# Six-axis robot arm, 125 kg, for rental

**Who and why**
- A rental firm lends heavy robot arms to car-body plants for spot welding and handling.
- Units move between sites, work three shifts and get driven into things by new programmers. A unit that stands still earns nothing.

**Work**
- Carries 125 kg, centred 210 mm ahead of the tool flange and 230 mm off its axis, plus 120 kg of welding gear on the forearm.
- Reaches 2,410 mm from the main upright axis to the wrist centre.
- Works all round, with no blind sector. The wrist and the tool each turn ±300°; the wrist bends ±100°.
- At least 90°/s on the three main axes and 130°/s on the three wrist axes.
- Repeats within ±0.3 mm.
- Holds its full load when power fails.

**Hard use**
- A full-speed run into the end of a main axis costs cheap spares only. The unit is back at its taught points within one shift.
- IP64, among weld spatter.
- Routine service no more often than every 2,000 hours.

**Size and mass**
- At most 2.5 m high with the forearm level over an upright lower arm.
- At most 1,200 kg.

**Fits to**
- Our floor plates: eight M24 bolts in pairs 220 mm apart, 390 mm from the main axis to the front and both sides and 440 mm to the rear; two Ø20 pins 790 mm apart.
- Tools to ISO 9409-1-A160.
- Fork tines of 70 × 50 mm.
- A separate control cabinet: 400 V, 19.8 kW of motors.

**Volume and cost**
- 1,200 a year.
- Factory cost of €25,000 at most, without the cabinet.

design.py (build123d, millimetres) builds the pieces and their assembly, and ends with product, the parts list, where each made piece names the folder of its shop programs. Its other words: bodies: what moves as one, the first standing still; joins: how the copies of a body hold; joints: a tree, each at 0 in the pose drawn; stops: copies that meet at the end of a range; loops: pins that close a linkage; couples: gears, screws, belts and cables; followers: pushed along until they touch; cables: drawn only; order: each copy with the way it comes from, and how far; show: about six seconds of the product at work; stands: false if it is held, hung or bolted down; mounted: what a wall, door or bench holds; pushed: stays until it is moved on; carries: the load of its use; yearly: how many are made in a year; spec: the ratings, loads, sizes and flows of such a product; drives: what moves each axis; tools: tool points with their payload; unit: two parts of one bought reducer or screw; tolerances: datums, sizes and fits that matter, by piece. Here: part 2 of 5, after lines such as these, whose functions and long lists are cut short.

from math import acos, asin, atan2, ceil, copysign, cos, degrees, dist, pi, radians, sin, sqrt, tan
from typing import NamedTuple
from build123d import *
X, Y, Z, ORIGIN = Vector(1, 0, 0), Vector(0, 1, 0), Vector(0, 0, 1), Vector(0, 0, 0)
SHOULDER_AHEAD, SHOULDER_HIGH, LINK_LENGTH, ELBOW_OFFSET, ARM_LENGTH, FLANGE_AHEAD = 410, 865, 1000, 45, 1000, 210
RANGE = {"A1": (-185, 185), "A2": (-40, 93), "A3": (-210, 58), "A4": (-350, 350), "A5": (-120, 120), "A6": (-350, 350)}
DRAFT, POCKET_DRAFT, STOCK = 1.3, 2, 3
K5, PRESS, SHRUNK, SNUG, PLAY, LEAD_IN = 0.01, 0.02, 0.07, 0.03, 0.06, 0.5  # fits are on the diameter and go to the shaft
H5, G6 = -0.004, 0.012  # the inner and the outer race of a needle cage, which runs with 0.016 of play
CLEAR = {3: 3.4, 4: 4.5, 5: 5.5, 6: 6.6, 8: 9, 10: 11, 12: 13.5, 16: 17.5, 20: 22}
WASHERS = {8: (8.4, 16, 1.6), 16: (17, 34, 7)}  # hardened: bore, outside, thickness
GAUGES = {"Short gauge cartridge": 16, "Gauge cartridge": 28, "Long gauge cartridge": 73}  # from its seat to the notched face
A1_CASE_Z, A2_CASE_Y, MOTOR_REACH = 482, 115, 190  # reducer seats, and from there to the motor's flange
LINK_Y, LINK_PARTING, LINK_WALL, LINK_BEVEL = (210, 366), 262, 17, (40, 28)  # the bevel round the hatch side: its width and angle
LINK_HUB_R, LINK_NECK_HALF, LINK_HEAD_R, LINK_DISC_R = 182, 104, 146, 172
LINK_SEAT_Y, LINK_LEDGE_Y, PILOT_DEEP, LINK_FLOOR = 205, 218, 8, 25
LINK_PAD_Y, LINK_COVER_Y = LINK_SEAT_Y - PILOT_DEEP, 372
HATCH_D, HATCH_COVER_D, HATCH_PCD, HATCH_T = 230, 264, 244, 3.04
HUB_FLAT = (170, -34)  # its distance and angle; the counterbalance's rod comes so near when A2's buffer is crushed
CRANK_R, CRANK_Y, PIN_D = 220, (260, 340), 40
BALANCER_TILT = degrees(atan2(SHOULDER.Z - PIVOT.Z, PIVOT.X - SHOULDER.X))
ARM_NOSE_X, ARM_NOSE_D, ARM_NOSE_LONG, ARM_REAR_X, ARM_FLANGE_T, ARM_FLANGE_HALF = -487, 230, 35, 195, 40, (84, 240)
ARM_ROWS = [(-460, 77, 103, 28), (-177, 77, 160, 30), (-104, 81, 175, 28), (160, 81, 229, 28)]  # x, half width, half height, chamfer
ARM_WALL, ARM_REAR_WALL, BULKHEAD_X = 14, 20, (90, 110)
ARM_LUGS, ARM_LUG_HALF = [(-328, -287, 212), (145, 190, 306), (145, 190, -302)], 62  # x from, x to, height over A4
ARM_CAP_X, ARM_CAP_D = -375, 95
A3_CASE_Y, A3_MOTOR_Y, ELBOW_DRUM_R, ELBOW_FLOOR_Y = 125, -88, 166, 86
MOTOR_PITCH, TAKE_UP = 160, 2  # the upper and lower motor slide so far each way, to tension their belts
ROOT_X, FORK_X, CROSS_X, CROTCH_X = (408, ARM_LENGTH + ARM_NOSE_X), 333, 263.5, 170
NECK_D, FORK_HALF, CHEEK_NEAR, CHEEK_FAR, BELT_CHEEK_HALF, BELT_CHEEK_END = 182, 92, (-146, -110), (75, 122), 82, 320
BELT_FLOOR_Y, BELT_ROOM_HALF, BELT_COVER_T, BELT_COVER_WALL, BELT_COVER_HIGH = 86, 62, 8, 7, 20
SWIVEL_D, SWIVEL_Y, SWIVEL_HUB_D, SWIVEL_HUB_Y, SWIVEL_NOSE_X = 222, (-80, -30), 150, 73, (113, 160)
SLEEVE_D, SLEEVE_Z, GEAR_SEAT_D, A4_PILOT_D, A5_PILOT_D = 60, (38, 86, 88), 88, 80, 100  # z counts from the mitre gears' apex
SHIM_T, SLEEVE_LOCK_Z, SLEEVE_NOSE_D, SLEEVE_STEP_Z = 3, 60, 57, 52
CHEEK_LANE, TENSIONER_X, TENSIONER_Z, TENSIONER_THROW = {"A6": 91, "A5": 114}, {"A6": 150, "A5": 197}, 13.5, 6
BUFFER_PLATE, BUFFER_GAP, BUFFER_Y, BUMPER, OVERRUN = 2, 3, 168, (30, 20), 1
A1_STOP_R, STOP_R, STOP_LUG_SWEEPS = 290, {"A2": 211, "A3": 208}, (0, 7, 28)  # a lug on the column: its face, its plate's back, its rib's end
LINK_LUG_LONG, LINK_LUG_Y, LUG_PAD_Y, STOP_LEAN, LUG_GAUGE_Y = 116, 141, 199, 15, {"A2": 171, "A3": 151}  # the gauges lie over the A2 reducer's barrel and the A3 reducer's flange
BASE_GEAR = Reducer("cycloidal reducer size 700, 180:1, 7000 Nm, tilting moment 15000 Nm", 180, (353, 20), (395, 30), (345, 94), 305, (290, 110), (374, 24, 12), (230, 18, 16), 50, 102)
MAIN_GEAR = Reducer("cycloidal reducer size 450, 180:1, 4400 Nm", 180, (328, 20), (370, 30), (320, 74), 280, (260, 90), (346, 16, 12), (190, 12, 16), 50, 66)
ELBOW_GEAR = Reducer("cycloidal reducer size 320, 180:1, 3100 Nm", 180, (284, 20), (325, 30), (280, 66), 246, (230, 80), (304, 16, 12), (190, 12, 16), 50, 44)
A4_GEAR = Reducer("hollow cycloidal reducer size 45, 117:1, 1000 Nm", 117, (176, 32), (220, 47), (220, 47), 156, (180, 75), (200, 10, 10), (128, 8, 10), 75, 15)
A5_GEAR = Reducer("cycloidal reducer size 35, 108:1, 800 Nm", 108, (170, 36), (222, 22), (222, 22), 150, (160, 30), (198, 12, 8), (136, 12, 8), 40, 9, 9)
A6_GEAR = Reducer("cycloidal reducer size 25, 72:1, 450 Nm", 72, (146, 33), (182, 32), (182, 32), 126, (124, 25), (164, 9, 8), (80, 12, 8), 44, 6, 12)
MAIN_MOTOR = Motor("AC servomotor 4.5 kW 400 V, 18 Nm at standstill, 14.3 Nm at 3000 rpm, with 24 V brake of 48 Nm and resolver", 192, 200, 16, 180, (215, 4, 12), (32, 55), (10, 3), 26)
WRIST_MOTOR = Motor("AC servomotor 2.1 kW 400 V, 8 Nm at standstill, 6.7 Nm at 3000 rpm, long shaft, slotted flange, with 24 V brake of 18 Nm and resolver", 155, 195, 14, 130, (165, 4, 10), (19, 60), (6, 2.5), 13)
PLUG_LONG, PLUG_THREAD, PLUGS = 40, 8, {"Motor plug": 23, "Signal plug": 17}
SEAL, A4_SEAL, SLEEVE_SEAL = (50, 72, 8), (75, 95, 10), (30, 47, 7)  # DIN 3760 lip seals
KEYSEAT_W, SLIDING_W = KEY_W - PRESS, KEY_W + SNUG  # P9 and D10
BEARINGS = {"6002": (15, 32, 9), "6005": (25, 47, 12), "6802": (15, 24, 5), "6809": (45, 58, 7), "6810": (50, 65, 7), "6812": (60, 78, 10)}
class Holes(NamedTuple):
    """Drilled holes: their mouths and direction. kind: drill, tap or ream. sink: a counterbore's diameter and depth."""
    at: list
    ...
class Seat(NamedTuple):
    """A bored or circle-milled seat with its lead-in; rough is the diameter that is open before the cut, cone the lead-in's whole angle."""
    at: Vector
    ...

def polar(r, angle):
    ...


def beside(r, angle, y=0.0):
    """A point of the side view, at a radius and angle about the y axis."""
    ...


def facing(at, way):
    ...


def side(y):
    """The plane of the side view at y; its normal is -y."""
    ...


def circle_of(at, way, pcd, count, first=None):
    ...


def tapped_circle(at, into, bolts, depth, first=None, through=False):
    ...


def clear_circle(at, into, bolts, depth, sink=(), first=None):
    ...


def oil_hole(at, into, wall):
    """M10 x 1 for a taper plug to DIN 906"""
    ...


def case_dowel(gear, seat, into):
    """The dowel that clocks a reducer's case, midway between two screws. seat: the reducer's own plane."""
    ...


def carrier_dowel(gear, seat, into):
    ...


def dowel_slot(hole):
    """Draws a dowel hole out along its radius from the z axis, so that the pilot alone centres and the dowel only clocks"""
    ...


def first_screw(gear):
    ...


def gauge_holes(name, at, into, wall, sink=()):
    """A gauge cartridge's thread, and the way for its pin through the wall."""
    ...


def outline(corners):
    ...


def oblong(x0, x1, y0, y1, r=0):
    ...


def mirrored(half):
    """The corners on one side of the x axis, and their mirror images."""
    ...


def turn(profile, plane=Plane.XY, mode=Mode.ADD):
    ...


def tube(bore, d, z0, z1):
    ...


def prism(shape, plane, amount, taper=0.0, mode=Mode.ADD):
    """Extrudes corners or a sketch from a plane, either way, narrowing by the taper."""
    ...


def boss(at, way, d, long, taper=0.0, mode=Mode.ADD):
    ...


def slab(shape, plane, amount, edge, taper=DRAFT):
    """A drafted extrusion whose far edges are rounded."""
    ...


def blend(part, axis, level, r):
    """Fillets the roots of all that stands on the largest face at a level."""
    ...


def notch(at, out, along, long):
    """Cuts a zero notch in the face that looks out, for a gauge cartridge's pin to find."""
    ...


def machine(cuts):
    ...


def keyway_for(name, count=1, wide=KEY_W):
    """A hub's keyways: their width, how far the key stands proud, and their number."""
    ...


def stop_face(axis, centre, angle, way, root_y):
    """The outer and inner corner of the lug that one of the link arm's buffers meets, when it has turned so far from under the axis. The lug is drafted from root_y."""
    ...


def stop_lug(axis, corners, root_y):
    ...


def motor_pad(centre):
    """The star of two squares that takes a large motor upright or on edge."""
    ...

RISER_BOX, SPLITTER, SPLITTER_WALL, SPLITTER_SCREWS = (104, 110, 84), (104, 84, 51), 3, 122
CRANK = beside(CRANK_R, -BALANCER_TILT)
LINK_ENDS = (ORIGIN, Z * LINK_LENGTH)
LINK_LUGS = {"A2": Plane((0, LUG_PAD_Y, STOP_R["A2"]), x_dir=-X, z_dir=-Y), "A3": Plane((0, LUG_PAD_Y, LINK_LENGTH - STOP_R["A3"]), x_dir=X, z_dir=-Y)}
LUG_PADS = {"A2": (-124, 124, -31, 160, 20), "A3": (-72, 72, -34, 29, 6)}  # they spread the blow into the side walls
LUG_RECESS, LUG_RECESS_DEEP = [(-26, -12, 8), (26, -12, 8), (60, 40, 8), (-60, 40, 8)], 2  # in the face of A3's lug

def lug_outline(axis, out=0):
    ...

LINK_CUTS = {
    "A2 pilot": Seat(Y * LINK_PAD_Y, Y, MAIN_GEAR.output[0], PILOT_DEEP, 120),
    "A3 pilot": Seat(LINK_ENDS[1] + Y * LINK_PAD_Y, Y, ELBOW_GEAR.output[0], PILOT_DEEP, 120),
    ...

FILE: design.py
def link_outline(inset=0):
    lean = degrees(asin((LINK_HUB_R - LINK_NECK_HALF) / LINK_LENGTH))
    x, z = polar(LINK_HUB_R - inset, lean)
    top = x - (LINK_LENGTH - z) * tan(radians(lean))
    with BuildSketch() as sketch:
        with BuildLine():
            ThreePointArc((-x, z), (0, inset - LINK_HUB_R), (x, z))
            Polyline((x, z), (top, LINK_LENGTH), (-top, LINK_LENGTH), (-x, z))
        make_face()
        with Locations((0, LINK_LENGTH)):
            Circle(LINK_HEAD_R - inset)
        fillet(sketch.vertices().filter_by_position(Axis.Y, 800, LINK_LENGTH - 10), 150 + inset)
        with Locations(polar(HUB_FLAT[0] - inset, HUB_FLAT[1])):
            Rectangle(40, 200, rotation=HUB_FLAT[1], align=(Align.MIN, Align.CENTER), mode=Mode.SUBTRACT)
        fillet(sketch.vertices().filter_by_position(Axis.Y, -LINK_HUB_R, 0), 100 - inset)
    return sketch.sketch


def link_casting(stock=0):
    parting, bevel = Y * LINK_PARTING, LINK_Y[1] - LINK_BEVEL[0]
    lug = [(CRANK + beside(r, -BALANCER_TILT) + beside(w, 90 - BALANCER_TILT), edge) for r, w, edge in ((-90, -95, 0), (48, -36, 48), (48, 36, 48), (-90, 95, 0))]
    with BuildPart() as part:
        add(slab(link_outline(), side(LINK_PARTING), LINK_PARTING - LINK_Y[0], 10))
        prism(link_outline(), side(LINK_PARTING), LINK_PARTING - bevel, DRAFT)
        add(slab(link_outline((bevel - LINK_PARTING) * tan(radians(DRAFT))), side(bevel), -LINK_BEVEL[0], 10, LINK_BEVEL[1]))
        turn([(0, LINK_SEAT_Y), (2 * LINK_DISC_R - 3, LINK_SEAT_Y, 4), (2 * LINK_DISC_R, LINK_PARTING), (2 * LINK_HEAD_R - 20, LINK_PARTING + 24), (0, LINK_PARTING + 24)], facing(LINK_ENDS[1], Y))
        add(slab([(p.X, p.Z, edge) for p, edge in lug], side(LINK_PARTING), LINK_PARTING - CRANK_Y[1] + 4, 4))
        boss(CRANK + parting, Y, 80, CRANK_Y[1] - LINK_PARTING + stock, DRAFT)
        boss(CRANK + parting, -Y, 58, LINK_PARTING - CRANK_Y[0] + stock, 5)
        for end, gear in zip(LINK_ENDS, (MAIN_GEAR, ELBOW_GEAR)):
            boss(end + Y * LINK_Y[0], -Y, gear.output[0] + 40, LINK_Y[0] - LINK_PAD_Y + stock, 10)
            boss(end + Y * bevel, Y, HATCH_COVER_D + 4, LINK_COVER_Y - bevel + stock, POCKET_DRAFT)
        for axis, lug in LINK_LUGS.items():
            prism(oblong(*LUG_PADS[axis]), lug, LUG_PAD_Y - LINK_Y[0], -5)
        for level, r in ((LINK_Y[0], 5), (LINK_SEAT_Y, 6)):
            blend(part, Axis.Y, level, r)
        for axis, lug in LINK_LUGS.items():
            prism(lug_outline(axis, 1.2 * stock), lug, LUG_PAD_Y - LINK_LUG_Y + stock, DRAFT * bool(stock))
    return part.part


def link_room(stock=0):
    """The hollow that carries the harness, open at a hatch over each bolt circle"""
    with BuildPart() as part:
        prism(link_outline(LINK_WALL + 1), side(LINK_Y[0] + LINK_WALL), LINK_Y[0] - LINK_Y[1] + 2 * LINK_WALL)
        for k, r in ((0, 8), (-1, 35)):
            fillet(part.faces().sort_by(Axis.Y)[k].edges(), r)
        for end in LINK_ENDS:
            boss(end + Y * LINK_SEAT_Y, Y, HATCH_D + 4, LINK_FLOOR + 2, mode=Mode.SUBTRACT)  # leaves a rim of 4.5 round the washers' counterbores
            turn([(0, LINK_PAD_Y - stock), (120, LINK_PAD_Y - stock), (120, LINK_LEDGE_Y), (60, LINK_LEDGE_Y), (60, 300), (HATCH_D, 300), (HATCH_D, LINK_COVER_Y + stock), (0, LINK_COVER_Y + stock)], facing(end, Y))
    return part.part


def make_link_arm():
    with BuildPart() as part:
        add(link_casting())
        add(link_room(), mode=Mode.SUBTRACT)
        prism(LUG_RECESS, LINK_LUGS["A3"].offset(LUG_PAD_Y - LINK_LUG_Y), -LUG_RECESS_DEEP, mode=Mode.SUBTRACT)
        machine(LINK_CUTS)
    return part.part


# ---------------------------------------------------------------- arm
A4_LINE = Z * ELBOW_OFFSET
WRIST_MOTORS = {axis: A4_LINE + Vector(ARM_REAR_X, 0, k * MOTOR_PITCH) for axis, k in (("A4", 1), ("A5", -1), ("A6", 0))}
ARM_CAP_AT = A4_LINE + Vector(ARM_CAP_X, -ARM_ROWS[0][1], 0)
ARM_SPLITTER_AT, ARM_CLIP_AT, LEAD_CLIP_AT = Vector(172, ARM_FLANGE_HALF[0] + 2, 194), Vector(-40, ARM_ROWS[-1][1], 194), Vector(180, ARM_FLANGE_HALF[0], 85)
TUBE_BEARING_X, RETAINER, RETAINER_BOLTS = BULKHEAD_X[1] - BEARINGS["6810"][2], (60, 104, 3.04), (92, 3, 5)
ROOT_SPIGOT = (170, 5)
ARM_CUTS = {
    "A3 reducer seat": Seat(Y * A3_CASE_Y, -Y, ELBOW_GEAR.spigot[0], ELBOW_GEAR.spigot[1] + 1, ELBOW_GEAR.spigot[0] - 12),
    "A3 case screws": tapped_circle(Y * A3_CASE_Y, -Y, ELBOW_GEAR.case_bolts, 28),
    "A3 case dowel": case_dowel(ELBOW_GEAR, facing(Y * A3_CASE_Y, Y), -1),
    "A3 seal seat": Seat(Y * (ELBOW_FLOOR_Y + 4), -Y, SEAL[1], SEAL[2] + 1, 60),
    "splitter screws": Holes([ARM_SPLITTER_AT + Z * s * SPLITTER_SCREWS / 2 for s in (1, -1)], -Y, 6, 15, "tap"),
    "load holes": Holes([A4_LINE + Vector((x0 + x1) / 2, -ARM_LUG_HALF, high - copysign(22, high)) for x0, x1, high in ARM_LUGS], Y, CLEAR[12], 2 * ARM_LUG_HALF, through=True),  # for the extra load
    **{name: oil_hole(beside(ELBOW_DRUM_R, angle, ELBOW_FLOOR_Y + 10), -beside(1, angle), 34) for name, angle in (("oil filler", 45), ("oil drain", 270))},
    "conduit holder": Holes([ARM_CLIP_AT], -Y, 8, ARM_WALL, "tap", True),
    "lead holder": Holes([LEAD_CLIP_AT], -Y, 8, 12, "tap"),
    "A3 motor seat": Seat(Y * A3_MOTOR_Y, Y, MAIN_MOTOR.spigot, 5, 140),
    "A3 motor screws": tapped_circle(Y * A3_MOTOR_Y, Y, MAIN_MOTOR.bolts, 22, 0),
    "cap seat": Seat(ARM_CAP_AT, Y, ARM_CAP_D, 9, 84),
    "wrist seat": Seat(A4_LINE + X * ARM_NOSE_X, X, ROOT_SPIGOT[0], ROOT_SPIGOT[1] + 1, 116),
    "wrist screws": tapped_circle(A4_LINE + X * ARM_NOSE_X, X, A4_GEAR.case_bolts, 22, 0),
    "wrist dowel": case_dowel(A4_GEAR, facing(A4_LINE + X * ARM_NOSE_X, -X), -1),
    **{f"{axis} motor seat": Seat(at, -X, WRIST_MOTOR.spigot + 2 * TAKE_UP * (axis != "A6"), 6, 110) for axis, at in WRIST_MOTORS.items()},
    **{f"{axis} motor screws": tapped_circle(at, -X, WRIST_MOTOR.bolts, 19) for axis, at in WRIST_MOTORS.items()},
    "retainer screws": tapped_circle(A4_LINE + X * BULKHEAD_X[1], -X, RETAINER_BOLTS, 11, -90),
    "tube bearing seat": Seat(A4_LINE + X * BULKHEAD_X[1], -X, BEARINGS["6810"][1] - K5, BULKHEAD_X[1] - TUBE_BEARING_X, 58, 0),
}


def arm_section(x, half_w, half_h, corner, inset=0):
    half_w, half_h, corner = half_w - inset, half_h - inset, corner - 0.6 * inset
    fall = (half_w - corner) * tan(radians(DRAFT + 0.2))
    half = [(half_w, half_h - corner, 8), (half_w - corner, half_h - fall, 8), (0, half_h), (corner - half_w, half_h - fall, 8), (-half_w, half_h - corner, 8)]
    return facing(A4_LINE + X * x, X) * outline(mirrored(half))


def arm_high(x):
    """The arm's half height."""
    (x0, _, h0, _), (x1, _, h1, _) = ARM_ROWS[0], ARM_ROWS[-1]
    return h0 + (h1 - h0) * (x - x0) / (x1 - x0)


def arm_casting(stock=0):
    half_w, half_h = ARM_FLANGE_HALF
    with BuildPart() as part:
        loft([arm_section(*row) for row in ARM_ROWS], ruled=True)
        turn([(0, 0), (ARM_NOSE_D, 0), (ARM_NOSE_D, ARM_NOSE_LONG - 6), (ARM_NOSE_D - 16, ARM_NOSE_LONG), (140, ARM_NOSE_LONG + 12), (0, ARM_NOSE_LONG + 12)], facing(A4_LINE + X * ARM_NOSE_X, X))
        for way in (1, -1):
            add(slab(oblong(ARM_REAR_X - ARM_FLANGE_T, ARM_REAR_X + 5, ELBOW_OFFSET - half_h, ELBOW_OFFSET + half_h, 8), side(0), way * half_w, 3))
            for x0, x1, high in ARM_LUGS:
                root = lambda x, sunk, r=0: (x, ELBOW_OFFSET + copysign(arm_high(x) - sunk, high), r)
                top, tail = ELBOW_OFFSET + high, [root(x1 + 2, -2, 26), root(x1 + 60, 8), root(x1, 40)] if x1 < 0 else [root(x1, 30)]
                prism([root(x0, 30), root(x0 - 60, 8), root(x0 - 4, -2, 42), (x0, top, 7), (x1, top, 7), *tail], side(0), way * (ARM_LUG_HALF - 12 * (x1 < 0)), DRAFT)
        prism(motor_pad(ORIGIN), side(-70), -A3_MOTOR_Y - 70 + stock, POCKET_DRAFT)
        boss(ORIGIN, Y, 2 * ELBOW_DRUM_R + 4, A3_CASE_Y + stock, DRAFT)
        rough = ELBOW_GEAR.spigot[0] - 12
        turn([(0, ELBOW_FLOOR_Y + 4 + stock), (100 - stock, ELBOW_FLOOR_Y + 4 + stock), (104, ELBOW_FLOOR_Y), (rough, ELBOW_FLOOR_Y, 6), (rough + 4, A3_CASE_Y + 10), (0, A3_CASE_Y + 10)], facing(ORIGIN, Y), Mode.SUBTRACT)
        # one waisted lug stops A3 both ways
        upper, lower = (stop_face("A3", ORIGIN, -end, way, 66) for end, way in zip(RANGE["A3"], (1, -1)))
        inner, outer = ((*polar(STOP_R["A3"] + out, 270 - sum(RANGE["A3"]) / 2 + 180), 30) for out in (-10, 18))
        add(stop_lug("A3", [*upper, inner, *lower[::-1], outer], 66))
        prism(oblong(ARM_SPLITTER_AT.X - 12, ARM_SPLITTER_AT.X + 18, ARM_SPLITTER_AT.Z - 72, ELBOW_OFFSET + half_h - 4, 6), side(half_w), half_w - ARM_SPLITTER_AT.Y - stock, 5)
        if not stock:
            prism(oblong(ARM_REAR_X, ARM_REAR_X + 20, -400, 400), side(100), 200, mode=Mode.SUBTRACT)
    return part.part


def arm_room(stock=0):
    """The hollow round the drive tubes and the belts, with a bulkhead between them"""
    x, half_w, half_h, corner = ARM_ROWS[-1]
    rows = [(ARM_NOSE_X + ARM_NOSE_LONG, 77, 105, 28), *ARM_ROWS[1:-1], (ARM_REAR_X - ARM_REAR_WALL, half_w, half_h + 3, corner)]
    with BuildPart() as part:
        loft([arm_section(*row, ARM_WALL) for row in rows], ruled=True)
        prism(oblong(BULKHEAD_X[0], BULKHEAD_X[1] - 2, ELBOW_OFFSET - 90, ELBOW_OFFSET + 70, 6), side(100), 200, mode=Mode.SUBTRACT)
        boss(A4_LINE + X * (BULKHEAD_X[1] - 4), X, RETAINER[1], 4 + stock, mode=Mode.SUBTRACT)
        prism([(-330, 70), (-290, 50, 20), (-150, 50, 20), (-110, 70)], Plane.XY.offset(-200), 500, mode=Mode.SUBTRACT)  # double wall under the stop lug
        for name, long in (("A3 motor screws", 33), *((f"{axis} motor screws", 28) for axis in WRIST_MOTORS), ("splitter screws", 24)):
            for at in ARM_CUTS[name].at:
                boss(at, ARM_CUTS[name].into, 2.6 * ARM_CUTS[name].d, long, mode=Mode.SUBTRACT)
        boss(A4_LINE + X * (BULKHEAD_X[0] - 5), X, 58, 30)
        for name, long in (("wrist seat", 45), ("A3 seal seat", 30), ("A3 motor seat", 25), ("cap seat", 20), ("A4 motor seat", 22), ("A5 motor seat", 22), ("A6 motor seat", 22)):
            seat = ARM_CUTS[name]
            boss(seat.at - seat.into * 2 * stock, seat.into, seat.rough, long + 2 * stock)
    return part.part


def make_arm():
    with BuildPart() as part:
        add(arm_casting())
        add(arm_room(), mode=Mode.SUBTRACT)
        machine(ARM_CUTS)
    return part.part


# ---------------------------------------------------------------- wrist castings
ROOT_LONG, ROOT_BORE, ROOT_WALL, ROOT_EYE = ROOT_X[1] - ROOT_X[0], 156, (48, 62), 85  # the wall and its seal close A4's oil room
ROOT = [(A4_GEAR.spigot[0], 0, 1), (ARM_NOSE_D, 0, 3), (ARM_NOSE_D, ROOT_LONG, 1), (ROOT_SPIGOT[0] - PLAY, ROOT_LONG), (ROOT_SPIGOT[0] - PLAY, ROOT_LONG + ROOT_SPIGOT[1], 1),
        (ROOT_BORE, ROOT_LONG + ROOT_SPIGOT[1]), (ROOT_BORE, ROOT_WALL[1]), (ROOT_EYE, ROOT_WALL[1]), (ROOT_EYE, ROOT_WALL[0] + A4_SEAL[2]), (A4_SEAL[1], ROOT_WALL[0] + A4_SEAL[2]),
        (A4_SEAL[1], ROOT_WALL[0], 1), (ROOT_BORE, ROOT_WALL[0]), (ROOT_BORE, A4_GEAR.spigot[1] + 2), (A4_GEAR.spigot[0], A4_GEAR.spigot[1] + 2)]
ROOT_SEAM = (ARM_NOSE_D - 2, ARM_NOSE_D + 1, ROOT_LONG - 12, ROOT_LONG - 10)
ROOT_DOWEL = case_dowel(A4_GEAR, facing(Z * ROOT_LONG, -Z), 1)  # it clocks the wrist on the arm
ROOT_CUTS = {
    "screw holes": Holes(circle_of(ORIGIN, Z, *A4_GEAR.case_bolts[:2], 0), Z, CLEAR[10], ROOT_LONG, through=True),
    "case dowel": case_dowel(A4_GEAR, facing(ORIGIN, -Z), -1),
    **{name: oil_hole(Vector(0, way * ARM_NOSE_D / 2, ROOT_WALL[0] - 7), -Y * way, (ARM_NOSE_D - ROOT_BORE) / 2 + 1) for name, way in (("oil filler", 1), ("oil drain", -1))},
}


def make_wrist_root():
    with BuildPart() as part:
        turn(ROOT)
        turn(tube(*ROOT_SEAM), mode=Mode.SUBTRACT)
        machine(ROOT_CUTS)
        dowel_slot(ROOT_DOWEL)
    return part.part


def sleeve_lock(at, top):
    """The thread of the screw that locks a bearing sleeve, from above"""
    return Holes([at + Z * top], -Z, 8, top - SLEEVE_D / 2 + 1, "tap", True)


def sleeve_seats(name, apex, out, mouth, wider=0):
    """A sleeve's stepped bore. Its O-ring passes the lock screw's thread 1.1 clear, and is squeezed only by the cone beyond"""
    return {f"{name} seat": Seat(apex + out * mouth, -out, round(SLEEVE_D + wider, 2), mouth - SLEEVE_STEP_Z, SLEEVE_CORE_D),
            f"{name} nose": Seat(apex + out * SLEEVE_STEP_Z, -out, round(SLEEVE_NOSE_D + wider, 2), SLEEVE_STEP_Z - SLEEVE_Z[0] + 2, SLEEVE_CORE_D, 1.2, 60)}


APEX, SLEEVE_CORE_D = X * CROSS_X, 52
GEAR_CAP_Y, GEAR_CAP_SEAT, NECK_PLATE_Z, GEAR_BOSS_D, CHEEK_PAD_D = -94, 30, (52, 89), 108, 164
# The gear cap's O-ring passes the mouth and the snap ring's groove 0.5 clear, and is squeezed only by the 20 degree lead-in beyond them (ISO 3601-2)
CAP_MOUTH_D, CAP_LEAD_ANGLE, CAP_RING = 90, 20, (92, -86.6, -84)  # groove for snap ring SB 90: diameter, y from, y to
BELT_CHEEK = [(BELT_CHEEK_END, 0), *mirrored([(BELT_CHEEK_END - 2, BELT_CHEEK_HALF, 40), (-BELT_CHEEK_HALF, BELT_CHEEK_HALF, BELT_CHEEK_HALF)])]
BELT_ROOM = mirrored([(CROSS_X + 42, 18, 24), (CROSS_X + 8, BELT_ROOM_HALF, 40), (-BELT_ROOM_HALF, BELT_ROOM_HALF, BELT_ROOM_HALF)])
BELT_COVER_SCREWS = [(-72, 0)] + [(x, s * z) for s in (1, -1) for x, z in [(-40, 60), (305, 42)] + [(27 + 71 * k, 72) for k in range(4)]]
A5_BUMPER_Z = ((CROTCH_X - BUMPER[1] + 4) * sin(radians(60)) - NECK_D / 2) / cos(radians(60)) - BUMPER[0] / 2
A5_SEAT, A5_GAUGE_R = facing(Y * SWIVEL_Y[0], -Y), 103
A5_GAUGE_Y = SWIVEL_Y[0] - A5_GEAR.flange[1] - GAUGES["Gauge cartridge"]
FORK_CUTS = {
    "neck plate seat": Seat(X * FORK_X, -X, GEAR_SEAT_D, FORK_X - CROSS_X - NECK_PLATE_Z[0], 80),
    "neck bore": Seat(X * FORK_X, -X, GEAR_SEAT_D - 3, 38, 80, 0),
    "A4 screws": tapped_circle(X * FORK_X, -X, A4_GEAR.out_bolts, 22),
    "A4 dowel": carrier_dowel(A4_GEAR, facing(X * ROOT_X[0], -X), 1),
    "gear cap scoop": Seat(APEX + Y * (GEAR_CAP_Y - 32), Y, 112, 32, 80, 0),
    "gear cap mouth": Seat(APEX + Y * GEAR_CAP_Y, Y, CAP_MOUTH_D, CAP_RING[2] - GEAR_CAP_Y, 80),
    "gear cap seat": Seat(APEX + Y * CAP_RING[2], Y, GEAR_SEAT_D, GEAR_CAP_SEAT, 80, (CAP_MOUTH_D - GEAR_SEAT_D) / 2, 2 * CAP_LEAD_ANGLE),
    "gear bore": Seat(APEX + Y * GEAR_CAP_Y, Y, GEAR_SEAT_D - 3, 62, 80, 0),
    "A5 pilot": Seat(Y * CHEEK_NEAR[0], Y, A5_PILOT_D, CHEEK_NEAR[1] - CHEEK_NEAR[0], 92),
    "A5 screws": clear_circle(Y * CHEEK_NEAR[0], Y, A5_GEAR.out_bolts, CHEEK_NEAR[1] - CHEEK_NEAR[0], (WASHERS[8][1] + 1, 10)),
    "A5 dowel": Holes([at + Y * (CHEEK_NEAR[0] - CHEEK_NEAR[1]) for at in carrier_dowel(A5_GEAR, A5_SEAT, 1).at], Y, 8 - PRESS, CHEEK_NEAR[1] - CHEEK_NEAR[0], "ream", True),
    "gauge": Holes([Vector(0, A5_GAUGE_Y - 4, -A5_GAUGE_R)], Y, 8, 17, "tap", True, (18, 4)),
    "cheek bearing seat": Seat(Y * BELT_FLOOR_Y, -Y, BEARINGS["6812"][1] - K5, BELT_FLOOR_Y - CHEEK_FAR[0], 70, LEAD_IN),
    "shim seat": Seat(APEX + Y * BELT_FLOOR_Y, -Y, 74, SHIM_T, 52, 0),
    **sleeve_seats("sleeve", APEX, Y, BELT_FLOOR_Y - SHIM_T),
    "sleeve lock": sleeve_lock(APEX + Y * SLEEVE_LOCK_Z, BELT_CHEEK_HALF),
    **{f"{axis} tensioner": Holes([Vector(x, CHEEK_LANE[axis] - 1, TENSIONER_Z)], -Y, 8, 17, "tap") for axis, x in TENSIONER_X.items()},
    "cover screws": Holes([Vector(x, CHEEK_FAR[1], z) for x, z in BELT_COVER_SCREWS], -Y, 5, 12, "tap"),
    "oil": oil_hole(APEX + Z * NECK_D / 2, -Z, 25),
    "bumpers": Holes([Vector(CROTCH_X - 2, 0, s * A5_BUMPER_Z) for s in (1, -1)], X, 8, 20, "tap", sink=(32, 6)),
}


def fork_casting(stock=0):
    """The fork as its pattern draws along z."""
    gap = [(-150, CHEEK_NEAR[1] - 4), (CROTCH_X, CHEEK_NEAR[1] - 4, 85), (CROTCH_X, CHEEK_FAR[0], 52), (-150, CHEEK_FAR[0])]
    plan = [(-150, CHEEK_NEAR[0] + 2), (400, CHEEK_NEAR[0] + 2), (400, CHEEK_FAR[1] + 5), (-150, CHEEK_FAR[1] + 5), *reversed(gap)]
    with BuildPart() as cheeks:
        prism(plan, Plane.XY, 100, DRAFT)
        mirror(about=Plane.XY)
    with BuildPart() as band:  # it tapers from the near cheek to the gear cap
        prism([(100, -150), (181, -150), (226, -98), (226, -50), (100, -50)], Plane.XY, FORK_HALF, DRAFT)
        mirror(about=Plane.XY)
        prism(mirrored([(230, 40), (136, 72), (118, FORK_HALF - 4)]), side(0), 160, mode=Mode.INTERSECT)
    with BuildSketch() as swell:
        with BuildLine():
            Polyline((236, NECK_D / 2), (FORK_X, NECK_D / 2), (FORK_X, 0), (-100, 0), (-100, 180), (70, 180))
            Spline((70, 180), (180, 146), (218, 104), (236, NECK_D / 2), tangents=((1, 0), (1, -0.15)))
        make_face()
    with BuildPart() as part:
        revolve(swell.sketch, Axis.X)
        nose = [(-FORK_HALF, -FORK_HALF, FORK_HALF), (400, -FORK_HALF), (400, FORK_HALF), (-FORK_HALF, FORK_HALF, FORK_HALF)]
        prism(nose, side(200), 400, mode=Mode.INTERSECT)
        prism(mirrored([(200, 120), (30, 120), (30, FORK_HALF + 2), (CHEEK_FAR[0] - 1, BELT_CHEEK_HALF - 1)]), Plane.YZ.offset(-150), 400, mode=Mode.SUBTRACT)
        prism(BELT_CHEEK, side(0), -CHEEK_FAR[1] - 3 * stock)
        add(band.part)
        add(cheeks.part, mode=Mode.INTERSECT)
        turn(tube(0, CHEEK_PAD_D, *CHEEK_NEAR), facing(ORIGIN, Y))
        turn(tube(0, GEAR_BOSS_D, GEAR_CAP_Y, -40), facing(APEX, Y))
        prism(oblong(-26, 26, A5_GAUGE_Y - 3, A5_GAUGE_Y + 12, 4), Plane.XY.offset(8 - FORK_HALF), FORK_HALF - A5_GAUGE_R - 20, POCKET_DRAFT)
        for s in (1, -1):  # room for the swivel's nose at the ends of A5
            boss(beside(SWIVEL_NOSE_X[0] - 8, s * 60), beside(1, s * 60), NECK_D + 6, 100, mode=Mode.SUBTRACT)
    return part.part


def fork_rooms(stock=0):
    """The gear chamber in the neck, and the belt room in the far cheek"""
    with BuildPart() as part:
        turn([(0, 205), (136, 205, 12), (136, 299, 12), (0, 299)], facing(ORIGIN, X))
        prism(oblong(150, 350, -100, 100), side(SLEEVE_Z[0]), SLEEVE_Z[0] + 48, mode=Mode.INTERSECT)
        add(slab(BELT_ROOM, side(CHEEK_FAR[1] + 2 * stock), CHEEK_FAR[1] + 2 * stock - BELT_FLOOR_Y + 1, 3, 0))
        boss(Y * (BELT_FLOOR_Y - 2), Y, 96, 2 + stock, mode=Mode.SUBTRACT)
        for axis, x in TENSIONER_X.items():
            boss((x, BELT_FLOOR_Y - 2, TENSIONER_Z), Y, 24, CHEEK_LANE[axis] + 1 - BELT_FLOOR_Y + stock, POCKET_DRAFT, Mode.SUBTRACT)
        for name in ("neck bore", "gear bore", "sleeve seat", "sleeve nose", "cheek bearing seat"):
            seat = FORK_CUTS[name]
            boss(seat.at - seat.into * 2 * stock, seat.into, seat.rough, seat.depth + 2 * stock)
    return part.part


def make_wrist_fork():
    with BuildPart() as part:
        add(fork_casting())
        add(fork_rooms(), mode=Mode.SUBTRACT)
        machine(FORK_CUTS)
        turn(tube(0, *CAP_RING), facing(APEX, Y), Mode.SUBTRACT)
    return part.part


BELT_COVER_CUTS = {"screw holes": Holes([Vector(x, y, BELT_COVER_T) for x, y in BELT_COVER_SCREWS], -Z, CLEAR[5], BELT_COVER_T, through=True, sink=(11, 2))}


def belt_dome(inset=0):
    return mirrored([(CROSS_X + 46 - inset, 18, 20), (CROSS_X + 8, 64 - inset, 30), (115, 52 - inset, 200), (inset - 52, 52 - inset, 52 - inset)])


def belt_cover_casting(stock=0):
    with BuildPart() as part:
        add(slab(BELT_CHEEK, Plane.XY, BELT_COVER_T, 2, 3))
        add(slab(belt_dome(), Plane.XY.offset(BELT_COVER_T), BELT_COVER_HIGH - BELT_COVER_T, 6, 20))
        blend(part, Axis.Z, BELT_COVER_T, 3)
        if stock:
            prism(BELT_CHEEK, Plane.XY, -stock, -3)
    return part.part


def belt_cover_room():
    return slab(belt_dome(BELT_COVER_WALL), Plane.XY.offset(-STOCK), BELT_COVER_HIGH + STOCK - 6, 5, 8)


def make_belt_cover():
    with BuildPart() as part:
        add(belt_cover_casting())
        add(belt_cover_room(), mode=Mode.SUBTRACT)
        machine(BELT_COVER_CUTS)
    return part.part


def make_cover_gasket():
    return gasket(BELT_CHEEK, BELT_ROOM, BELT_COVER_SCREWS, CLEAR[5])


SWIVEL_FACE, SWIVEL_NECK_D = -X * SWIVEL_NOSE_X[1], 142
A6_ROOM_D, A6_ROOM_X = 104, 93  # A6's own oil room takes 0.2 l; a wall of 8 parts it from A5's
SWIVEL_CUTS = {
    "A5 reducer seat": Seat(Y * SWIVEL_Y[0], Y, A5_GEAR.spigot[0], A5_GEAR.spigot[1] + 1, A5_GEAR.spigot[0] - 8),
    "A5 case screws": tapped_circle(Y * SWIVEL_Y[0], Y, A5_GEAR.case_bolts, 20),
    "A5 case dowel": case_dowel(A5_GEAR, A5_SEAT, -1),
    **sleeve_seats("idler", ORIGIN, Y, SWIVEL_HUB_Y, PRESS + SNUG),  # F7: this sleeve slides in, so that no press loads A5's cross roller
    "idler lock": sleeve_lock(Y * SLEEVE_LOCK_Z, SWIVEL_HUB_D / 2),
    "A6 reducer seat": Seat(SWIVEL_FACE, X, A6_GEAR.spigot[0], A6_GEAR.spigot[1] + 1, A6_GEAR.spigot[0] - 8),
    "A6 case screws": tapped_circle(SWIVEL_FACE, X, A6_GEAR.case_bolts, 18, first_screw(A6_GEAR)),
    "A6 case dowel": case_dowel(A6_GEAR, facing(SWIVEL_FACE, -X), -1),
    "oil": oil_hole(Vector(SWIVEL_HUB_D / 2, 15, 0), -X, 39),
    **{f"A6 oil {name}": oil_hole(Vector(-A6_ROOM_X - 5.5, 0, way * (SWIVEL_NECK_D / 2 + 2)), -Z * way, (SWIVEL_NECK_D - A6_ROOM_D) / 2 + 5) for name, way in (("filler", 1), ("drain", -1))},
    "shim seat": Seat(-X * A6_ROOM_X, X, 70, A6_ROOM_X - SLEEVE_Z[1] + SHIM_T, SLEEVE_CORE_D, 0),
    **sleeve_seats("A6 sleeve", ORIGIN, -X, SLEEVE_Z[1] - SHIM_T),
    "A6 sleeve lock": sleeve_lock(-X * SLEEVE_LOCK_Z, SWIVEL_NECK_D / 2),
}

def swivel_casting():
    with BuildPart() as part:
        boss(ORIGIN, -X, SWIVEL_NECK_D, SWIVEL_NOSE_X[0] + 5)
        turn([(0, SWIVEL_Y[0]), (SWIVEL_D, SWIVEL_Y[0]), (SWIVEL_D, SWIVEL_Y[1], 5), (SWIVEL_HUB_D, SWIVEL_Y[1] + 10), (SWIVEL_HUB_D, SWIVEL_HUB_Y - 5, 6),
              (90, SWIVEL_HUB_Y - 3), (90, SWIVEL_HUB_Y), (0, SWIVEL_HUB_Y)], facing(ORIGIN, Y))
        turn([(0, 100), (140, 100), (156, SWIVEL_NOSE_X[0] - 1), (NECK_D, SWIVEL_NOSE_X[0] + 6), (NECK_D, SWIVEL_NOSE_X[1]), (0, SWIVEL_NOSE_X[1])], facing(ORIGIN, -X))
    return part.part


def swivel_room(stock=0):
    """The cored rooms of both reducers and of the mitre pair between them"""
    a5, a6 = SWIVEL_CUTS["A5 reducer seat"], SWIVEL_CUTS["A6 reducer seat"]
    floor, wall = SWIVEL_Y[0] + a5.depth + 3, SWIVEL_NOSE_X[1] - a6.depth - 3
    with BuildPart() as part:
        turn([(0, SWIVEL_Y[0] - 2 * stock), (a5.rough, SWIVEL_Y[0] - 2 * stock), (a5.rough, floor, 2), (76, floor), (76, 36, 6), (SLEEVE_CORE_D, 36), (SLEEVE_CORE_D, SWIVEL_HUB_Y + 2 * stock), (0, SWIVEL_HUB_Y + 2 * stock)], facing(ORIGIN, Y))
        turn([(0, 0), (SLEEVE_D, 0), (SLEEVE_D, SLEEVE_Z[0] - 1), (SLEEVE_CORE_D, SLEEVE_Z[0] - 1), (SLEEVE_CORE_D, A6_ROOM_X), (A6_ROOM_D, A6_ROOM_X, 2), (A6_ROOM_D, wall), (a6.rough, wall, 2),
              (a6.rough, SWIVEL_NOSE_X[1] + 2 * stock), (0, SWIVEL_NOSE_X[1] + 2 * stock)], facing(ORIGIN, -X))
    return part.part


def make_swivel_housing():
    with BuildPart() as part:
        add(swivel_casting())
        add(swivel_room(), mode=Mode.SUBTRACT)
        machine(SWIVEL_CUTS)
    return part.part


# The plate on the nose's far side, in the A6 reducer's frame
NOSE_PLATE_T, NOSE_PLATE_Z, NOSE_PLATE_ANGLE, NOSE_SCREW_Z, NOSE_SCREW_ANGLE = 1.52, (-14, 30), 29, 20, 20
NOSE_SCREWS = {f"plate screw {k}": Holes([Vector(*polar(NECK_D / 2, angle), NOSE_SCREW_Z)], -Vector(*polar(1, angle)), 4, 8, "tap") for k, angle in enumerate((NOSE_SCREW_ANGLE, -NOSE_SCREW_ANGLE))}


def make_nose_plate():
    with BuildPart() as part:
        revolve(Plane.XZ.rotated((0, 0, -NOSE_PLATE_ANGLE)) * outline(oblong(NECK_D / 2, NECK_D / 2 + NOSE_PLATE_T, *NOSE_PLATE_Z)), Axis.Z, 2 * NOSE_PLATE_ANGLE)
        machine({name: Holes([hole.at[0] + hole.into], -hole.into, CLEAR[4], 4, through=True) for name, hole in NOSE_SCREWS.items()})
    return part.part


# ---------------------------------------------------------------- servomotors
def motor_sockets(motor):
    """The mouths of the power and the resolver socket, looking out."""
    if motor is MAIN_MOTOR:
        out = Vector(1, 1, 0).normalized()
        return [Plane(out * 92 + Z.cross(out) * s * 23 + Z * (28 - motor.long), x_dir=Z, z_dir=out) for s in (1, -1)]
    return [Plane((motor.square / 2 + 20, s * 20, 45 - motor.long)) for s in (1, -1)]


def motor_housing(motor):
    half, pcd, thread = motor.square / 2, motor.bolts[0], motor.bolts[2]
    body_end = 50 - motor.long if motor is MAIN_MOTOR else -motor.long
    with BuildPart() as part:
        prism(oblong(-half, half, -half, half, half / 4), Plane.XY, -48)
        add(slab(oblong(2 - half, half - 2, 2 - half, half - 2, half / 4), Plane.XY, body_end, 4, 0))
        if motor is MAIN_MOTOR:
            add(slab([(*polar(92, 22.5 + 45 * k), 10) for k in range(8)], Plane.XY, 8 - motor.long, 4, 0))
            boss(ORIGIN, -Z, 108, motor.long)
        seam = outline(oblong(-half - 1, half + 1, -half - 1, half + 1)) - outline(oblong(4 - half, half - 4, 4 - half, half - 4, half / 4))
        for z in (-48, *[body_end + 16] * (motor is MAIN_MOTOR)):
            prism(seam, Plane.XY.offset(z), -2, mode=Mode.SUBTRACT)
        turn([(0, 0), (motor.spigot - PLAY, 0), (motor.spigot - PLAY, 4, LEAD_IN), (0, 4)])
        corner = pcd / 2 / sqrt(2) - thread - 1
        for k in range(4):
            prism(oblong(corner, 150, corner, 150, thread), Plane.XY.rotated((0, 0, 90 * k)).offset(-motor.flange_t), body_end + motor.flange_t, mode=Mode.SUBTRACT)
        r, slot = CLEAR[thread] / 2, TAKE_UP * (motor is WRIST_MOTOR)
        for at in circle_of(ORIGIN, Z, *motor.bolts[:2]):
            prism(oblong(at.X - r, at.X + r, at.Y - r - slot, at.Y + r + slot, r), Plane.XY, -motor.flange_t, mode=Mode.SUBTRACT)
        for socket, d in zip(motor_sockets(motor), PLUGS.values()):
            if motor is MAIN_MOTOR:
                turn(tube(0, d + 1, -16, 0), socket)
            else:
                prism(oblong(-24, 14, -14, 14, 6), socket, -30)
            turn(tube(d - 5, d, 0, PLUG_THREAD), socket)
        room, journal = motor.square - 42, motor.shaft[0] + 6 + PLAY
        turn([(0, 4), (journal, 4), (journal, -18), (room, -18), (room, 38 - motor.long), (journal, 38 - motor.long), (journal, 26 - motor.long), (70, 26 - motor.long), (70, 5 - motor.long), (0, 5 - motor.long)], mode=Mode.SUBTRACT)
    return part.part


def motor_rotor(motor):
    (d, long), (key_w, key_out) = motor.shaft, motor.key
    with BuildPart() as part:
        turn([(0, long), (d, long, 1), (d, 4), (d + 6, 4), (d + 6, -26), (motor.square / 2.2, -26), (motor.square / 2.2, -112), (d + 6, -112), (d + 6, 7 - motor.long), (0, 7 - motor.long)])
        prism(oblong(-key_w / 2, key_w / 2, 24, long - 3, key_w / 2), Plane.YZ, d / 2 + key_out)
    return part.part


def ring(bore, d, z0, z1):
    with BuildPart() as part:
        turn(tube(bore, d, z0, z1))
    return part.part


def motor_parts(motor):
    """Housing, wound stator, rotor, spring-applied brake and resolver of one motor."""
    room, shaft = motor.square - 42, motor.shaft[0] + 7
    return {"motor": motor_housing(motor), "stator": ring(motor.square / 2.2 + 2, room, -120, -18), "rotor": motor_rotor(motor),
            "brake": ring(shaft, room, 38 - motor.long, -126), "resolver": ring(shaft, 70, 8 - motor.long, 26 - motor.long)}


def make_motor_plug(d):
    """A round plug with its coupling nut."""
    return turned([(0, PLUG_THREAD), (d, PLUG_THREAD), (d, 0.5), (d + 4, 0.5), (d + 4, 14), (d, 14), (d, 28), (d - 6, 33), (d - 6, PLUG_LONG), (0, PLUG_LONG)])


# ---------------------------------------------------------------- reducers
# They are ordered with their dowel slots, gauge seats and zero notches.
A4_GAUGE_AT = Vector(0, -A4_GEAR.output[0] / 2 - GAUGES["Short gauge cartridge"], 61)
A6_GAUGE_AT = Vector(-A6_GEAR.output[0] / 2 - GAUGES["Gauge cartridge"], 0, 28)
A4_INNER_SEAL_Z = 24


def gear_races(gear):
    """Where the main bearings lie along the axis: an angular-contact pair in the large units, a cross roller in the wrist's."""
    return [(-12, 2), (gear.barrel[1] - 28, gear.barrel[1] - 14)] if gear.kg > 20 else [(1, 13)]


def gear_lip(gear):
    end = min(gear.barrel[1], gear.output[1]) - 1
    return gear.bore - 1, gear.bore + 12, end - 6, end


def gear_case_cuts(gear):
    thick, thread = gear.flange[1], gear.case_bolts[2]
    return {"screws": clear_circle(Z * thick, -Z, gear.case_bolts, thick, (1.8 * thread, gear.sunk) if gear.sunk else (), first_screw(gear)), "dowel": case_dowel(gear, Plane.XY, 1), **{
        BASE_GEAR: {"oil drain": oil_hole(Vector(0, gear.barrel[0] / 2, gear.barrel[1] - 34), -Y, (gear.barrel[0] - gear.bore) / 2 + 0.3)},
        A4_GEAR: {"gauge": Holes([A4_GAUGE_AT], Y, 8, 15, "tap", True)},
        A6_GEAR: gauge_holes("gauge", A6_GAUGE_AT - X * 2, X, 30, (17, 2)) | NOSE_SCREWS}.get(gear, {})}


def gear_carrier_cuts(gear):
    through = clear_circle(-Z * gear.spigot[1], Z, gear.out_bolts, gear.spigot[1] + gear.output[1], (18, 5))
    return {"screws": through if gear is A4_GEAR else tapped_circle(Z * gear.output[1], -Z, gear.out_bolts, 2 * gear.out_bolts[2]), "dowel": carrier_dowel(gear, Plane.XY, -1)}


def gear_case(gear):
    (spigot, back), (d, thick), (barrel, end) = gear.spigot, gear.flange, gear.barrel
    with BuildPart() as part:
        turn([(gear.bore, -back), (spigot - PLAY, -back, 1), (spigot - PLAY, 0), (d, 0, 1), (d, thick, 1), *[(barrel, thick), (barrel, end, 2)] * (end > thick), (gear.bore, end)])
        if gear is A4_GEAR:
            prism(oblong(-12, 12, A4_GAUGE_AT.Y, A4_GAUGE_AT.Y + 14, 2), Plane.XY.offset(thick), 24)
        if gear is A6_GEAR:
            prism(oblong(-d / 2 - 1, -80, -29, 29, 2), Plane.XY.offset(2), thick - 2)
            prism(oblong(-d / 2 - 1, -70, -12, 12, 2), Plane.XY.offset(thick), 3)
        if gear is MAIN_GEAR:
            notch(Vector(0, -barrel / 2, LUG_GAUGE_Y["A2"] - A2_CASE_Y), -Y, Z, 14)
        if gear is ELBOW_GEAR:
            notch(Vector(0, d / 2, LUG_GAUGE_Y["A3"] - A3_CASE_Y), Y, Z, 14)
        if gear is A5_GEAR:
            notch(Vector(0, -A5_GAUGE_R, thick), Z, Y, 18)
        for race in gear_races(gear):
            turn(tube(0, gear.bore + 12, *race), mode=Mode.SUBTRACT)
        turn(tube(*gear_lip(gear)), mode=Mode.SUBTRACT)
        turn(tube(spigot - 4, spigot, -8, -4.5), mode=Mode.SUBTRACT)
        machine(cuts := gear_case_cuts(gear))
        dowel_slot(cuts["dowel"])
    return part.part


def gear_carrier(gear):
    back, (d, face), body = gear.spigot[1], gear.output, gear.bore - 1
    neck = min(gear.barrel[1] + 1.5, face - 1)
    with BuildPart() as part:
        turn([(gear.input_d + PLAY, -back), (body, -back), (body, neck), (d - PLAY, neck), (d - PLAY, face, LEAD_IN), (gear.input_d + PLAY, face)])
        for z0, z1 in gear_races(gear):
            turn(tube(gear.bore - 12 - PLAY, gear.bore, z0 - PLAY / 2, z1 + PLAY / 2), mode=Mode.SUBTRACT)
        turn(tube(0, gear.input_d + 7, -PLAY, 10 + PLAY), mode=Mode.SUBTRACT)
        if gear is not A4_GEAR:
            turn(tube(0, gear.input_d + 2, face - 10, face))
        else:
            turn(tube(0, A4_SEAL[1], A4_INNER_SEAL_Z - A4_SEAL[2], A4_INNER_SEAL_Z), mode=Mode.SUBTRACT)
            notch(Vector(0, -d / 2, A4_GAUGE_AT.Z), -Y, Z, 14)
        if pilot := {A4_GEAR: (A4_PILOT_D, CROSS_X + NECK_PLATE_Z[1] - FORK_X + 1), A5_GEAR: (A5_PILOT_D, 4), A6_GEAR: (FLANGE_PILOT, 4)}.get(gear):
            boss(Z * face, -Z, *pilot, mode=Mode.SUBTRACT)
        machine(cuts := gear_carrier_cuts(gear))
        dowel_slot(cuts["dowel"])
    return part.part


def keyway(bore, z0, z1, wide, out, count=1):
    top = bore / 2 + out + 0.2
    prism(oblong(-top * (count - 1), top, -wide / 2, wide / 2), Plane.XY.offset(z0), z1 - z0, mode=Mode.SUBTRACT)


def gear_input(gear):
    """The input gear, with the keyed socket that the motor or drive shaft plugs into."""
    on_motor = (MAIN_MOTOR.shaft[0], 51, MAIN_MOTOR.key)
    start, bore, deep, ways = {ELBOW_GEAR: (6 + A3_MOTOR_Y - A3_CASE_Y, *on_motor), A4_GEAR: (-ROOT_WALL[1], 50, 42, keyway_for("Long flat key", 1, SLIDING_W)),
                               A5_GEAR: (-52, THIN, 40.5, keyway_for("Long key", 1, SLIDING_W)), A6_GEAR: (-72.5, THICK, 24, keyway_for("Flat key", 2, SLIDING_W))}.get(gear, (6 - MOTOR_REACH, *on_motor))
    end = A4_INNER_SEAL_Z + 2 if gear is A4_GEAR else 13
    with BuildPart() as part:
        turn([(bore, start, 1 + (gear is A4_GEAR)), (gear.input_d, start, 1.5), (gear.input_d, 0), (gear.input_d + 6, 0), (gear.input_d + 6, 10), (gear.input_d, 10), (gear.input_d, end), (0, end),
              (0, start + deep), (bore, start + deep)])
        keyway(bore, start, start + deep, *ways)
        if gear is ELBOW_GEAR:  # the waist passes under the drive tubes
            turn([(51, -A3_CASE_Y - 27), (34, -A3_CASE_Y - 18), (34, 18 - A3_CASE_Y), (51, 27 - A3_CASE_Y)], mode=Mode.SUBTRACT)
        if gear is A4_GEAR:
            turn(tube(0, 40, start, end), mode=Mode.SUBTRACT)
    return part.part


def make_o_ring(bore, cord, z=0):
    with BuildPart() as part:
        with Locations((0, 0, z)):
            Torus((bore + cord) / 2, cord / 2)
    return part.part


def gear_parts(gear):
    z0, z1 = gear_races(gear)[0]
    return {"case": gear_case(gear), "carrier": gear_carrier(gear), "input gear": gear_input(gear), "main bearing": ring(gear.bore - 12, gear.bore + 12, 0, z1 - z0),
            "lip seal": ring(*gear_lip(gear)), "O-ring": make_o_ring(gear.spigot[0] - 4, 2.5, -6.25)}


# ---------------------------------------------------------------- wrist drive train
# Shafts, sleeves and mitre gears count z from the gears' apex. Keys lie at +x; a second key or a set screw lies at -x.
# At the peak of 16.3 Nm no key's flank bears over 56 MPa in steel or 40 MPa in aluminium; two keys count as one and a half.
# Shims set their backlash. They and the needle cages run in oil, which lip seals round and inside each hollow shaft keep from the belts.
# A6's pinion pushes with up to 590 N on an axial needle bearing (11 kN, in oil), and pulls with up to 130 N on the sealed 6802 at its shaft's rear.
THIN, THICK, HOLLOW, NEEDLE, SHAFT_SEAL, SHAFT_TOE, HOLLOW_END = 15, 25, 16, (18, 14), (21, 3), 18, 110
STUB_END, SET_SCREW, LOCK_SCREW, COLLAR, FLARE = 244, (4, 8), (8, 40), (44.45, 12.7), 1.5
CUP_HIGH, CUP_T = 6, 1  # DIN 443: the cup plug in A6's input shaft, which parts the oil of A5 and A6
INNER_RACE, OUTER_RACE, STUB_BEARING_Z = THIN + H5, NEEDLE[0] + G6, STUB_END - BEARINGS["6802"][2]
STUB_SEAL_Z = STUB_BEARING_Z - 1 - SHAFT_SEAL[1]
THRUST_D, THRUST_WASHER_T, THRUST_CAGE_T, THRUST_ROOM = 28, 0.98, 2, 4  # AXK 1528 between two AS 1528
SNAP_T, SNAP_WIDE, SNAP_SUNK, SNAP_GROOVE, SNAP_LIP = 1.5, 2.3, 0.6, 1.6, 3.5  # snap rings SB 58 and SW 45, and what they add to a seat's length
BELT_PITCH, BELT_BACK, GROOVE_W, GROOVE_DEEP, RIM_T = 8, 2.6, 5.2, 3.4, 2  # HTD 8M
TO_APEX = ARM_LENGTH - CROSS_X
LANE = {"A4": BULKHEAD_X[1] + TO_APEX + 9, "A5": BULKHEAD_X[1] + TO_APEX + 38}


class Mitre(NamedTuple):
    """A spiral mitre gear of module 2, whose bore runs from toe to heel. Its teeth are drawn straight"""
    teeth: int
    face: float
    bore: float
    toe: float
    heel: float
    keyways: tuple
    hand: str


MODULE = 2
SMALL_WHEEL, SMALL_PINION = Mitre(26, 10, THICK, 21, 40, keyway_for("Key"), "right"), Mitre(26, 10, THIN, 21, 40, keyway_for("Key", 2), "left")
LARGE_WHEEL, LARGE_PINION = Mitre(40, 12, THIN, 24, 55, keyway_for("Long key"), "right"), Mitre(40, 12, THICK, SMALL_PINION.heel + THRUST_ROOM, 67, keyway_for("Flat key", 2), "left")
MITRES = {"Small mitre wheel": SMALL_WHEEL, "Idler mitre wheel": SMALL_WHEEL._replace(hand="left"), "Small mitre pinion": SMALL_PINION, "Large mitre wheel": LARGE_WHEEL, "Large mitre pinion": LARGE_PINION}
CAP_BEARING_Z, NECK_SHOULDER_Z = LARGE_WHEEL.heel + 1, LARGE_PINION.heel + BEARINGS["6005"][2]


class Pulley(NamedTuple):
    """Teeth from z = 0 up, the rim and the hub below. journal and seat take the bearing between the two tube pulleys, each between a shoulder and a snap ring."""
    teeth: int
    wide: float
    bore: float
    keyways: tuple = ()
    hub: tuple = (0, 0)
    set_screw: bool = False
    boss: float = 0
    journal: tuple = ()
    seat: tuple = ()

    @property
    def d(self):
        return round(self.teeth * BELT_PITCH / pi - 1.37, 2)

    @property
    def profile(self):
        (hub_d, hub), bore, top = self.hub, self.bore, self.wide
        foot = -RIM_T - hub
        back = [(hub_d, foot, LEAD_IN), (hub_d, -RIM_T)] * bool(hub)
        front = [(self.boss, top), (self.boss, top + RIM_T), (bore, top + RIM_T, LEAD_IN)] if self.boss else [(bore, top, LEAD_IN)]
        if self.journal:
            d, long = self.journal
            back[:1] = [(d, foot, LEAD_IN), (d, foot + SNAP_LIP + long), (hub_d, foot + SNAP_LIP + long)]
        if self.seat:
            d, deep = self.seat
            floor = top - deep - SNAP_LIP - 1
            front = [(self.boss, top), (self.boss, top + SNAP_LIP), (d, top + SNAP_LIP, LEAD_IN), (d, top - deep), (d - 4, top - deep), (d - 4, floor), (bore, floor)]
        return [(bore, foot, LEAD_IN), *back, (round(self.d + 6), -RIM_T), (round(self.d + 6), 0), (self.d, 0), (self.d, top), *front]

    @property
    def snap_groove(self):
        if self.seat:
            d, flank = round(self.seat[0]), self.wide + SNAP_T + SNUG
            return d - 1, d + 2 * SNAP_SUNK, flank - SNAP_GROOVE, flank
        if self.journal:
            d, flank = round(self.journal[0]), SNAP_LIP - RIM_T - self.hub[1] - SNAP_T - SNUG
            return d - 2 * SNAP_SUNK, d + 1, flank, flank + SNAP_GROOVE

    @property
    def cuts(self):
        """The set screw sits in a long hub, or else in the root of a groove."""
        d, z = (self.hub[0], -10) if self.hub[1] > 16 else (self.d, 6)
        return {"set screw": Holes([Vector(-d / 2, 0, z)], X, SET_SCREW[0], (d - self.bore) / 2 + 0.5, "tap", True)} if self.set_screw else {}


class Shaft(NamedTuple):
    """A lathe profile, its keys (name, seat's diameter, middle, number), the flared slots in its ends (width, open end, closed end) and its circlip grooves."""
    profile: list
    keys: tuple
    slots: tuple = ()
    grooves: tuple = ()
    cuts: dict = None


TUBE_STOCK = {"A4": (50.8, 5), "A5": (34.925, 3.1), "A6": (25.4, 6.35)}
TUBE_Z = {"A4": (ROOT_X[0] + ROOT_WALL[1] - CROSS_X - 40, LANE["A4"] + 10), "A5": (204.5, LANE["A5"] + 22), "A6": (248, ARM_REAR_X + TO_APEX - 5)}
TUBE_BEARING_Z, A5_TUBE_SEAT = TUBE_BEARING_X + TO_APEX, 34.5
MOTOR_PULLEY = Pulley(30, 22, WRIST_MOTOR.shaft[0], WRIST_MOTOR.key, (40, 18), True)
A4_PULLEY = Pulley(30, 22, 50, keyway_for("Short flat key"), (55.5, 7), True, 66, seat=(BEARINGS["6809"][1] - K5, BEARINGS["6809"][2]))
A5_PULLEY = Pulley(30, 22, A5_TUBE_SEAT, keyway_for("Long flat key"), (49, 12 + SNAP_LIP), True, journal=(BEARINGS["6809"][0] + K5, BEARINGS["6809"][2]))
INNER_PULLEY, OUTER_PULLEY, TENSIONER = Pulley(24, 16, THICK, keyway_for("Flat key", 2), (32, 5)), Pulley(24, 16, THIN, keyway_for("Key", 2), boss=28), Pulley(22, 16, 32)
PULLEYS = {"Motor pulley": MOTOR_PULLEY, "A4 tube pulley": A4_PULLEY, "A5 tube pulley": A5_PULLEY, "Inner pulley": INNER_PULLEY, "Outer pulley": OUTER_PULLEY}
MOTOR_BELT = [(0, 0, MOTOR_PULLEY), (MOTOR_PITCH, 0, MOTOR_PULLEY)]
# A cheek belt goes on 1 slack. Its tensioner's eccentric lifts one span by 5 to 17, which takes up 0.2 to 2.2.
CHEEK_BELTS = {axis: [(0, 0, INNER_PULLEY), (x - TENSIONER_THROW, -TENSIONER_Z, TENSIONER), (CROSS_X, 0, INNER_PULLEY)] for axis, x in TENSIONER_X.items()}


def drive_tube(axis):
    (d, wall), (z0, z1) = TUBE_STOCK[axis], TUBE_Z[axis]
    bore, slot = d - 2 * wall, (SLIDING_W, z0, z0 + 33)
    if axis == "A4":
        return Shaft([(bore, z0), (50 - SNUG, z0, 1), (50 - SNUG, z0 + 44), (d, z0 + 44), (d, TUBE_BEARING_Z), (50 + K5, TUBE_BEARING_Z), (50 + K5, z1, LEAD_IN), (bore, z1)],
                     (("Long flat key", 50, z0 + 22, 1), ("Short flat key", 50, z1 - 10, 1)))
    if axis == "A5":
        return Shaft([(29, z0, FLARE), (d, z0), (d, z1 - 40), (A5_TUBE_SEAT + K5, z1 - 40), (A5_TUBE_SEAT + K5, z1, LEAD_IN), (bore, z1), (bore, z0 + 42), (29, z0 + 42)],
                     (("Long flat key", A5_TUBE_SEAT, z1 - 18, 1),), (slot,))
    return Shaft(tube(bore, d, z0, z1), (), (slot, (WRIST_MOTOR.key[0], z1, z1 - 53)),
                 cuts={"stub end": Holes([Z * z0], Z, THIN, 37, "ream", point=118), "stub mouth": Seat(Z * z0, Z, THIN, 3, lead=FLARE),
                       "motor end": Holes([Z * z1], -Z, WRIST_MOTOR.shaft[0], 57, "ream", point=118), "motor mouth": Seat(Z * z1, -Z, WRIST_MOTOR.shaft[0], 3, lead=FLARE)})


def sealed_race(end):
    """The bore at a hollow shaft's outer end, going inward: the lip seal's seat, then the needle cage's race."""
    seal, race = end - SHAFT_SEAL[1], end - SHAFT_SEAL[1] - NEEDLE[1]
    return [(SHAFT_SEAL[0], end, 0.3), (SHAFT_SEAL[0], seal), (OUTER_RACE, seal, LEAD_IN), (OUTER_RACE, race), (HOLLOW, race)]


def inner_race(z0, z1):
    """Between its two k5 seats a thin shaft is ground h5, for its needles and its lip seal."""
    return [(THIN + K5, z0), (INNER_RACE, z0), (INNER_RACE, z1), (THIN + K5, z1)]
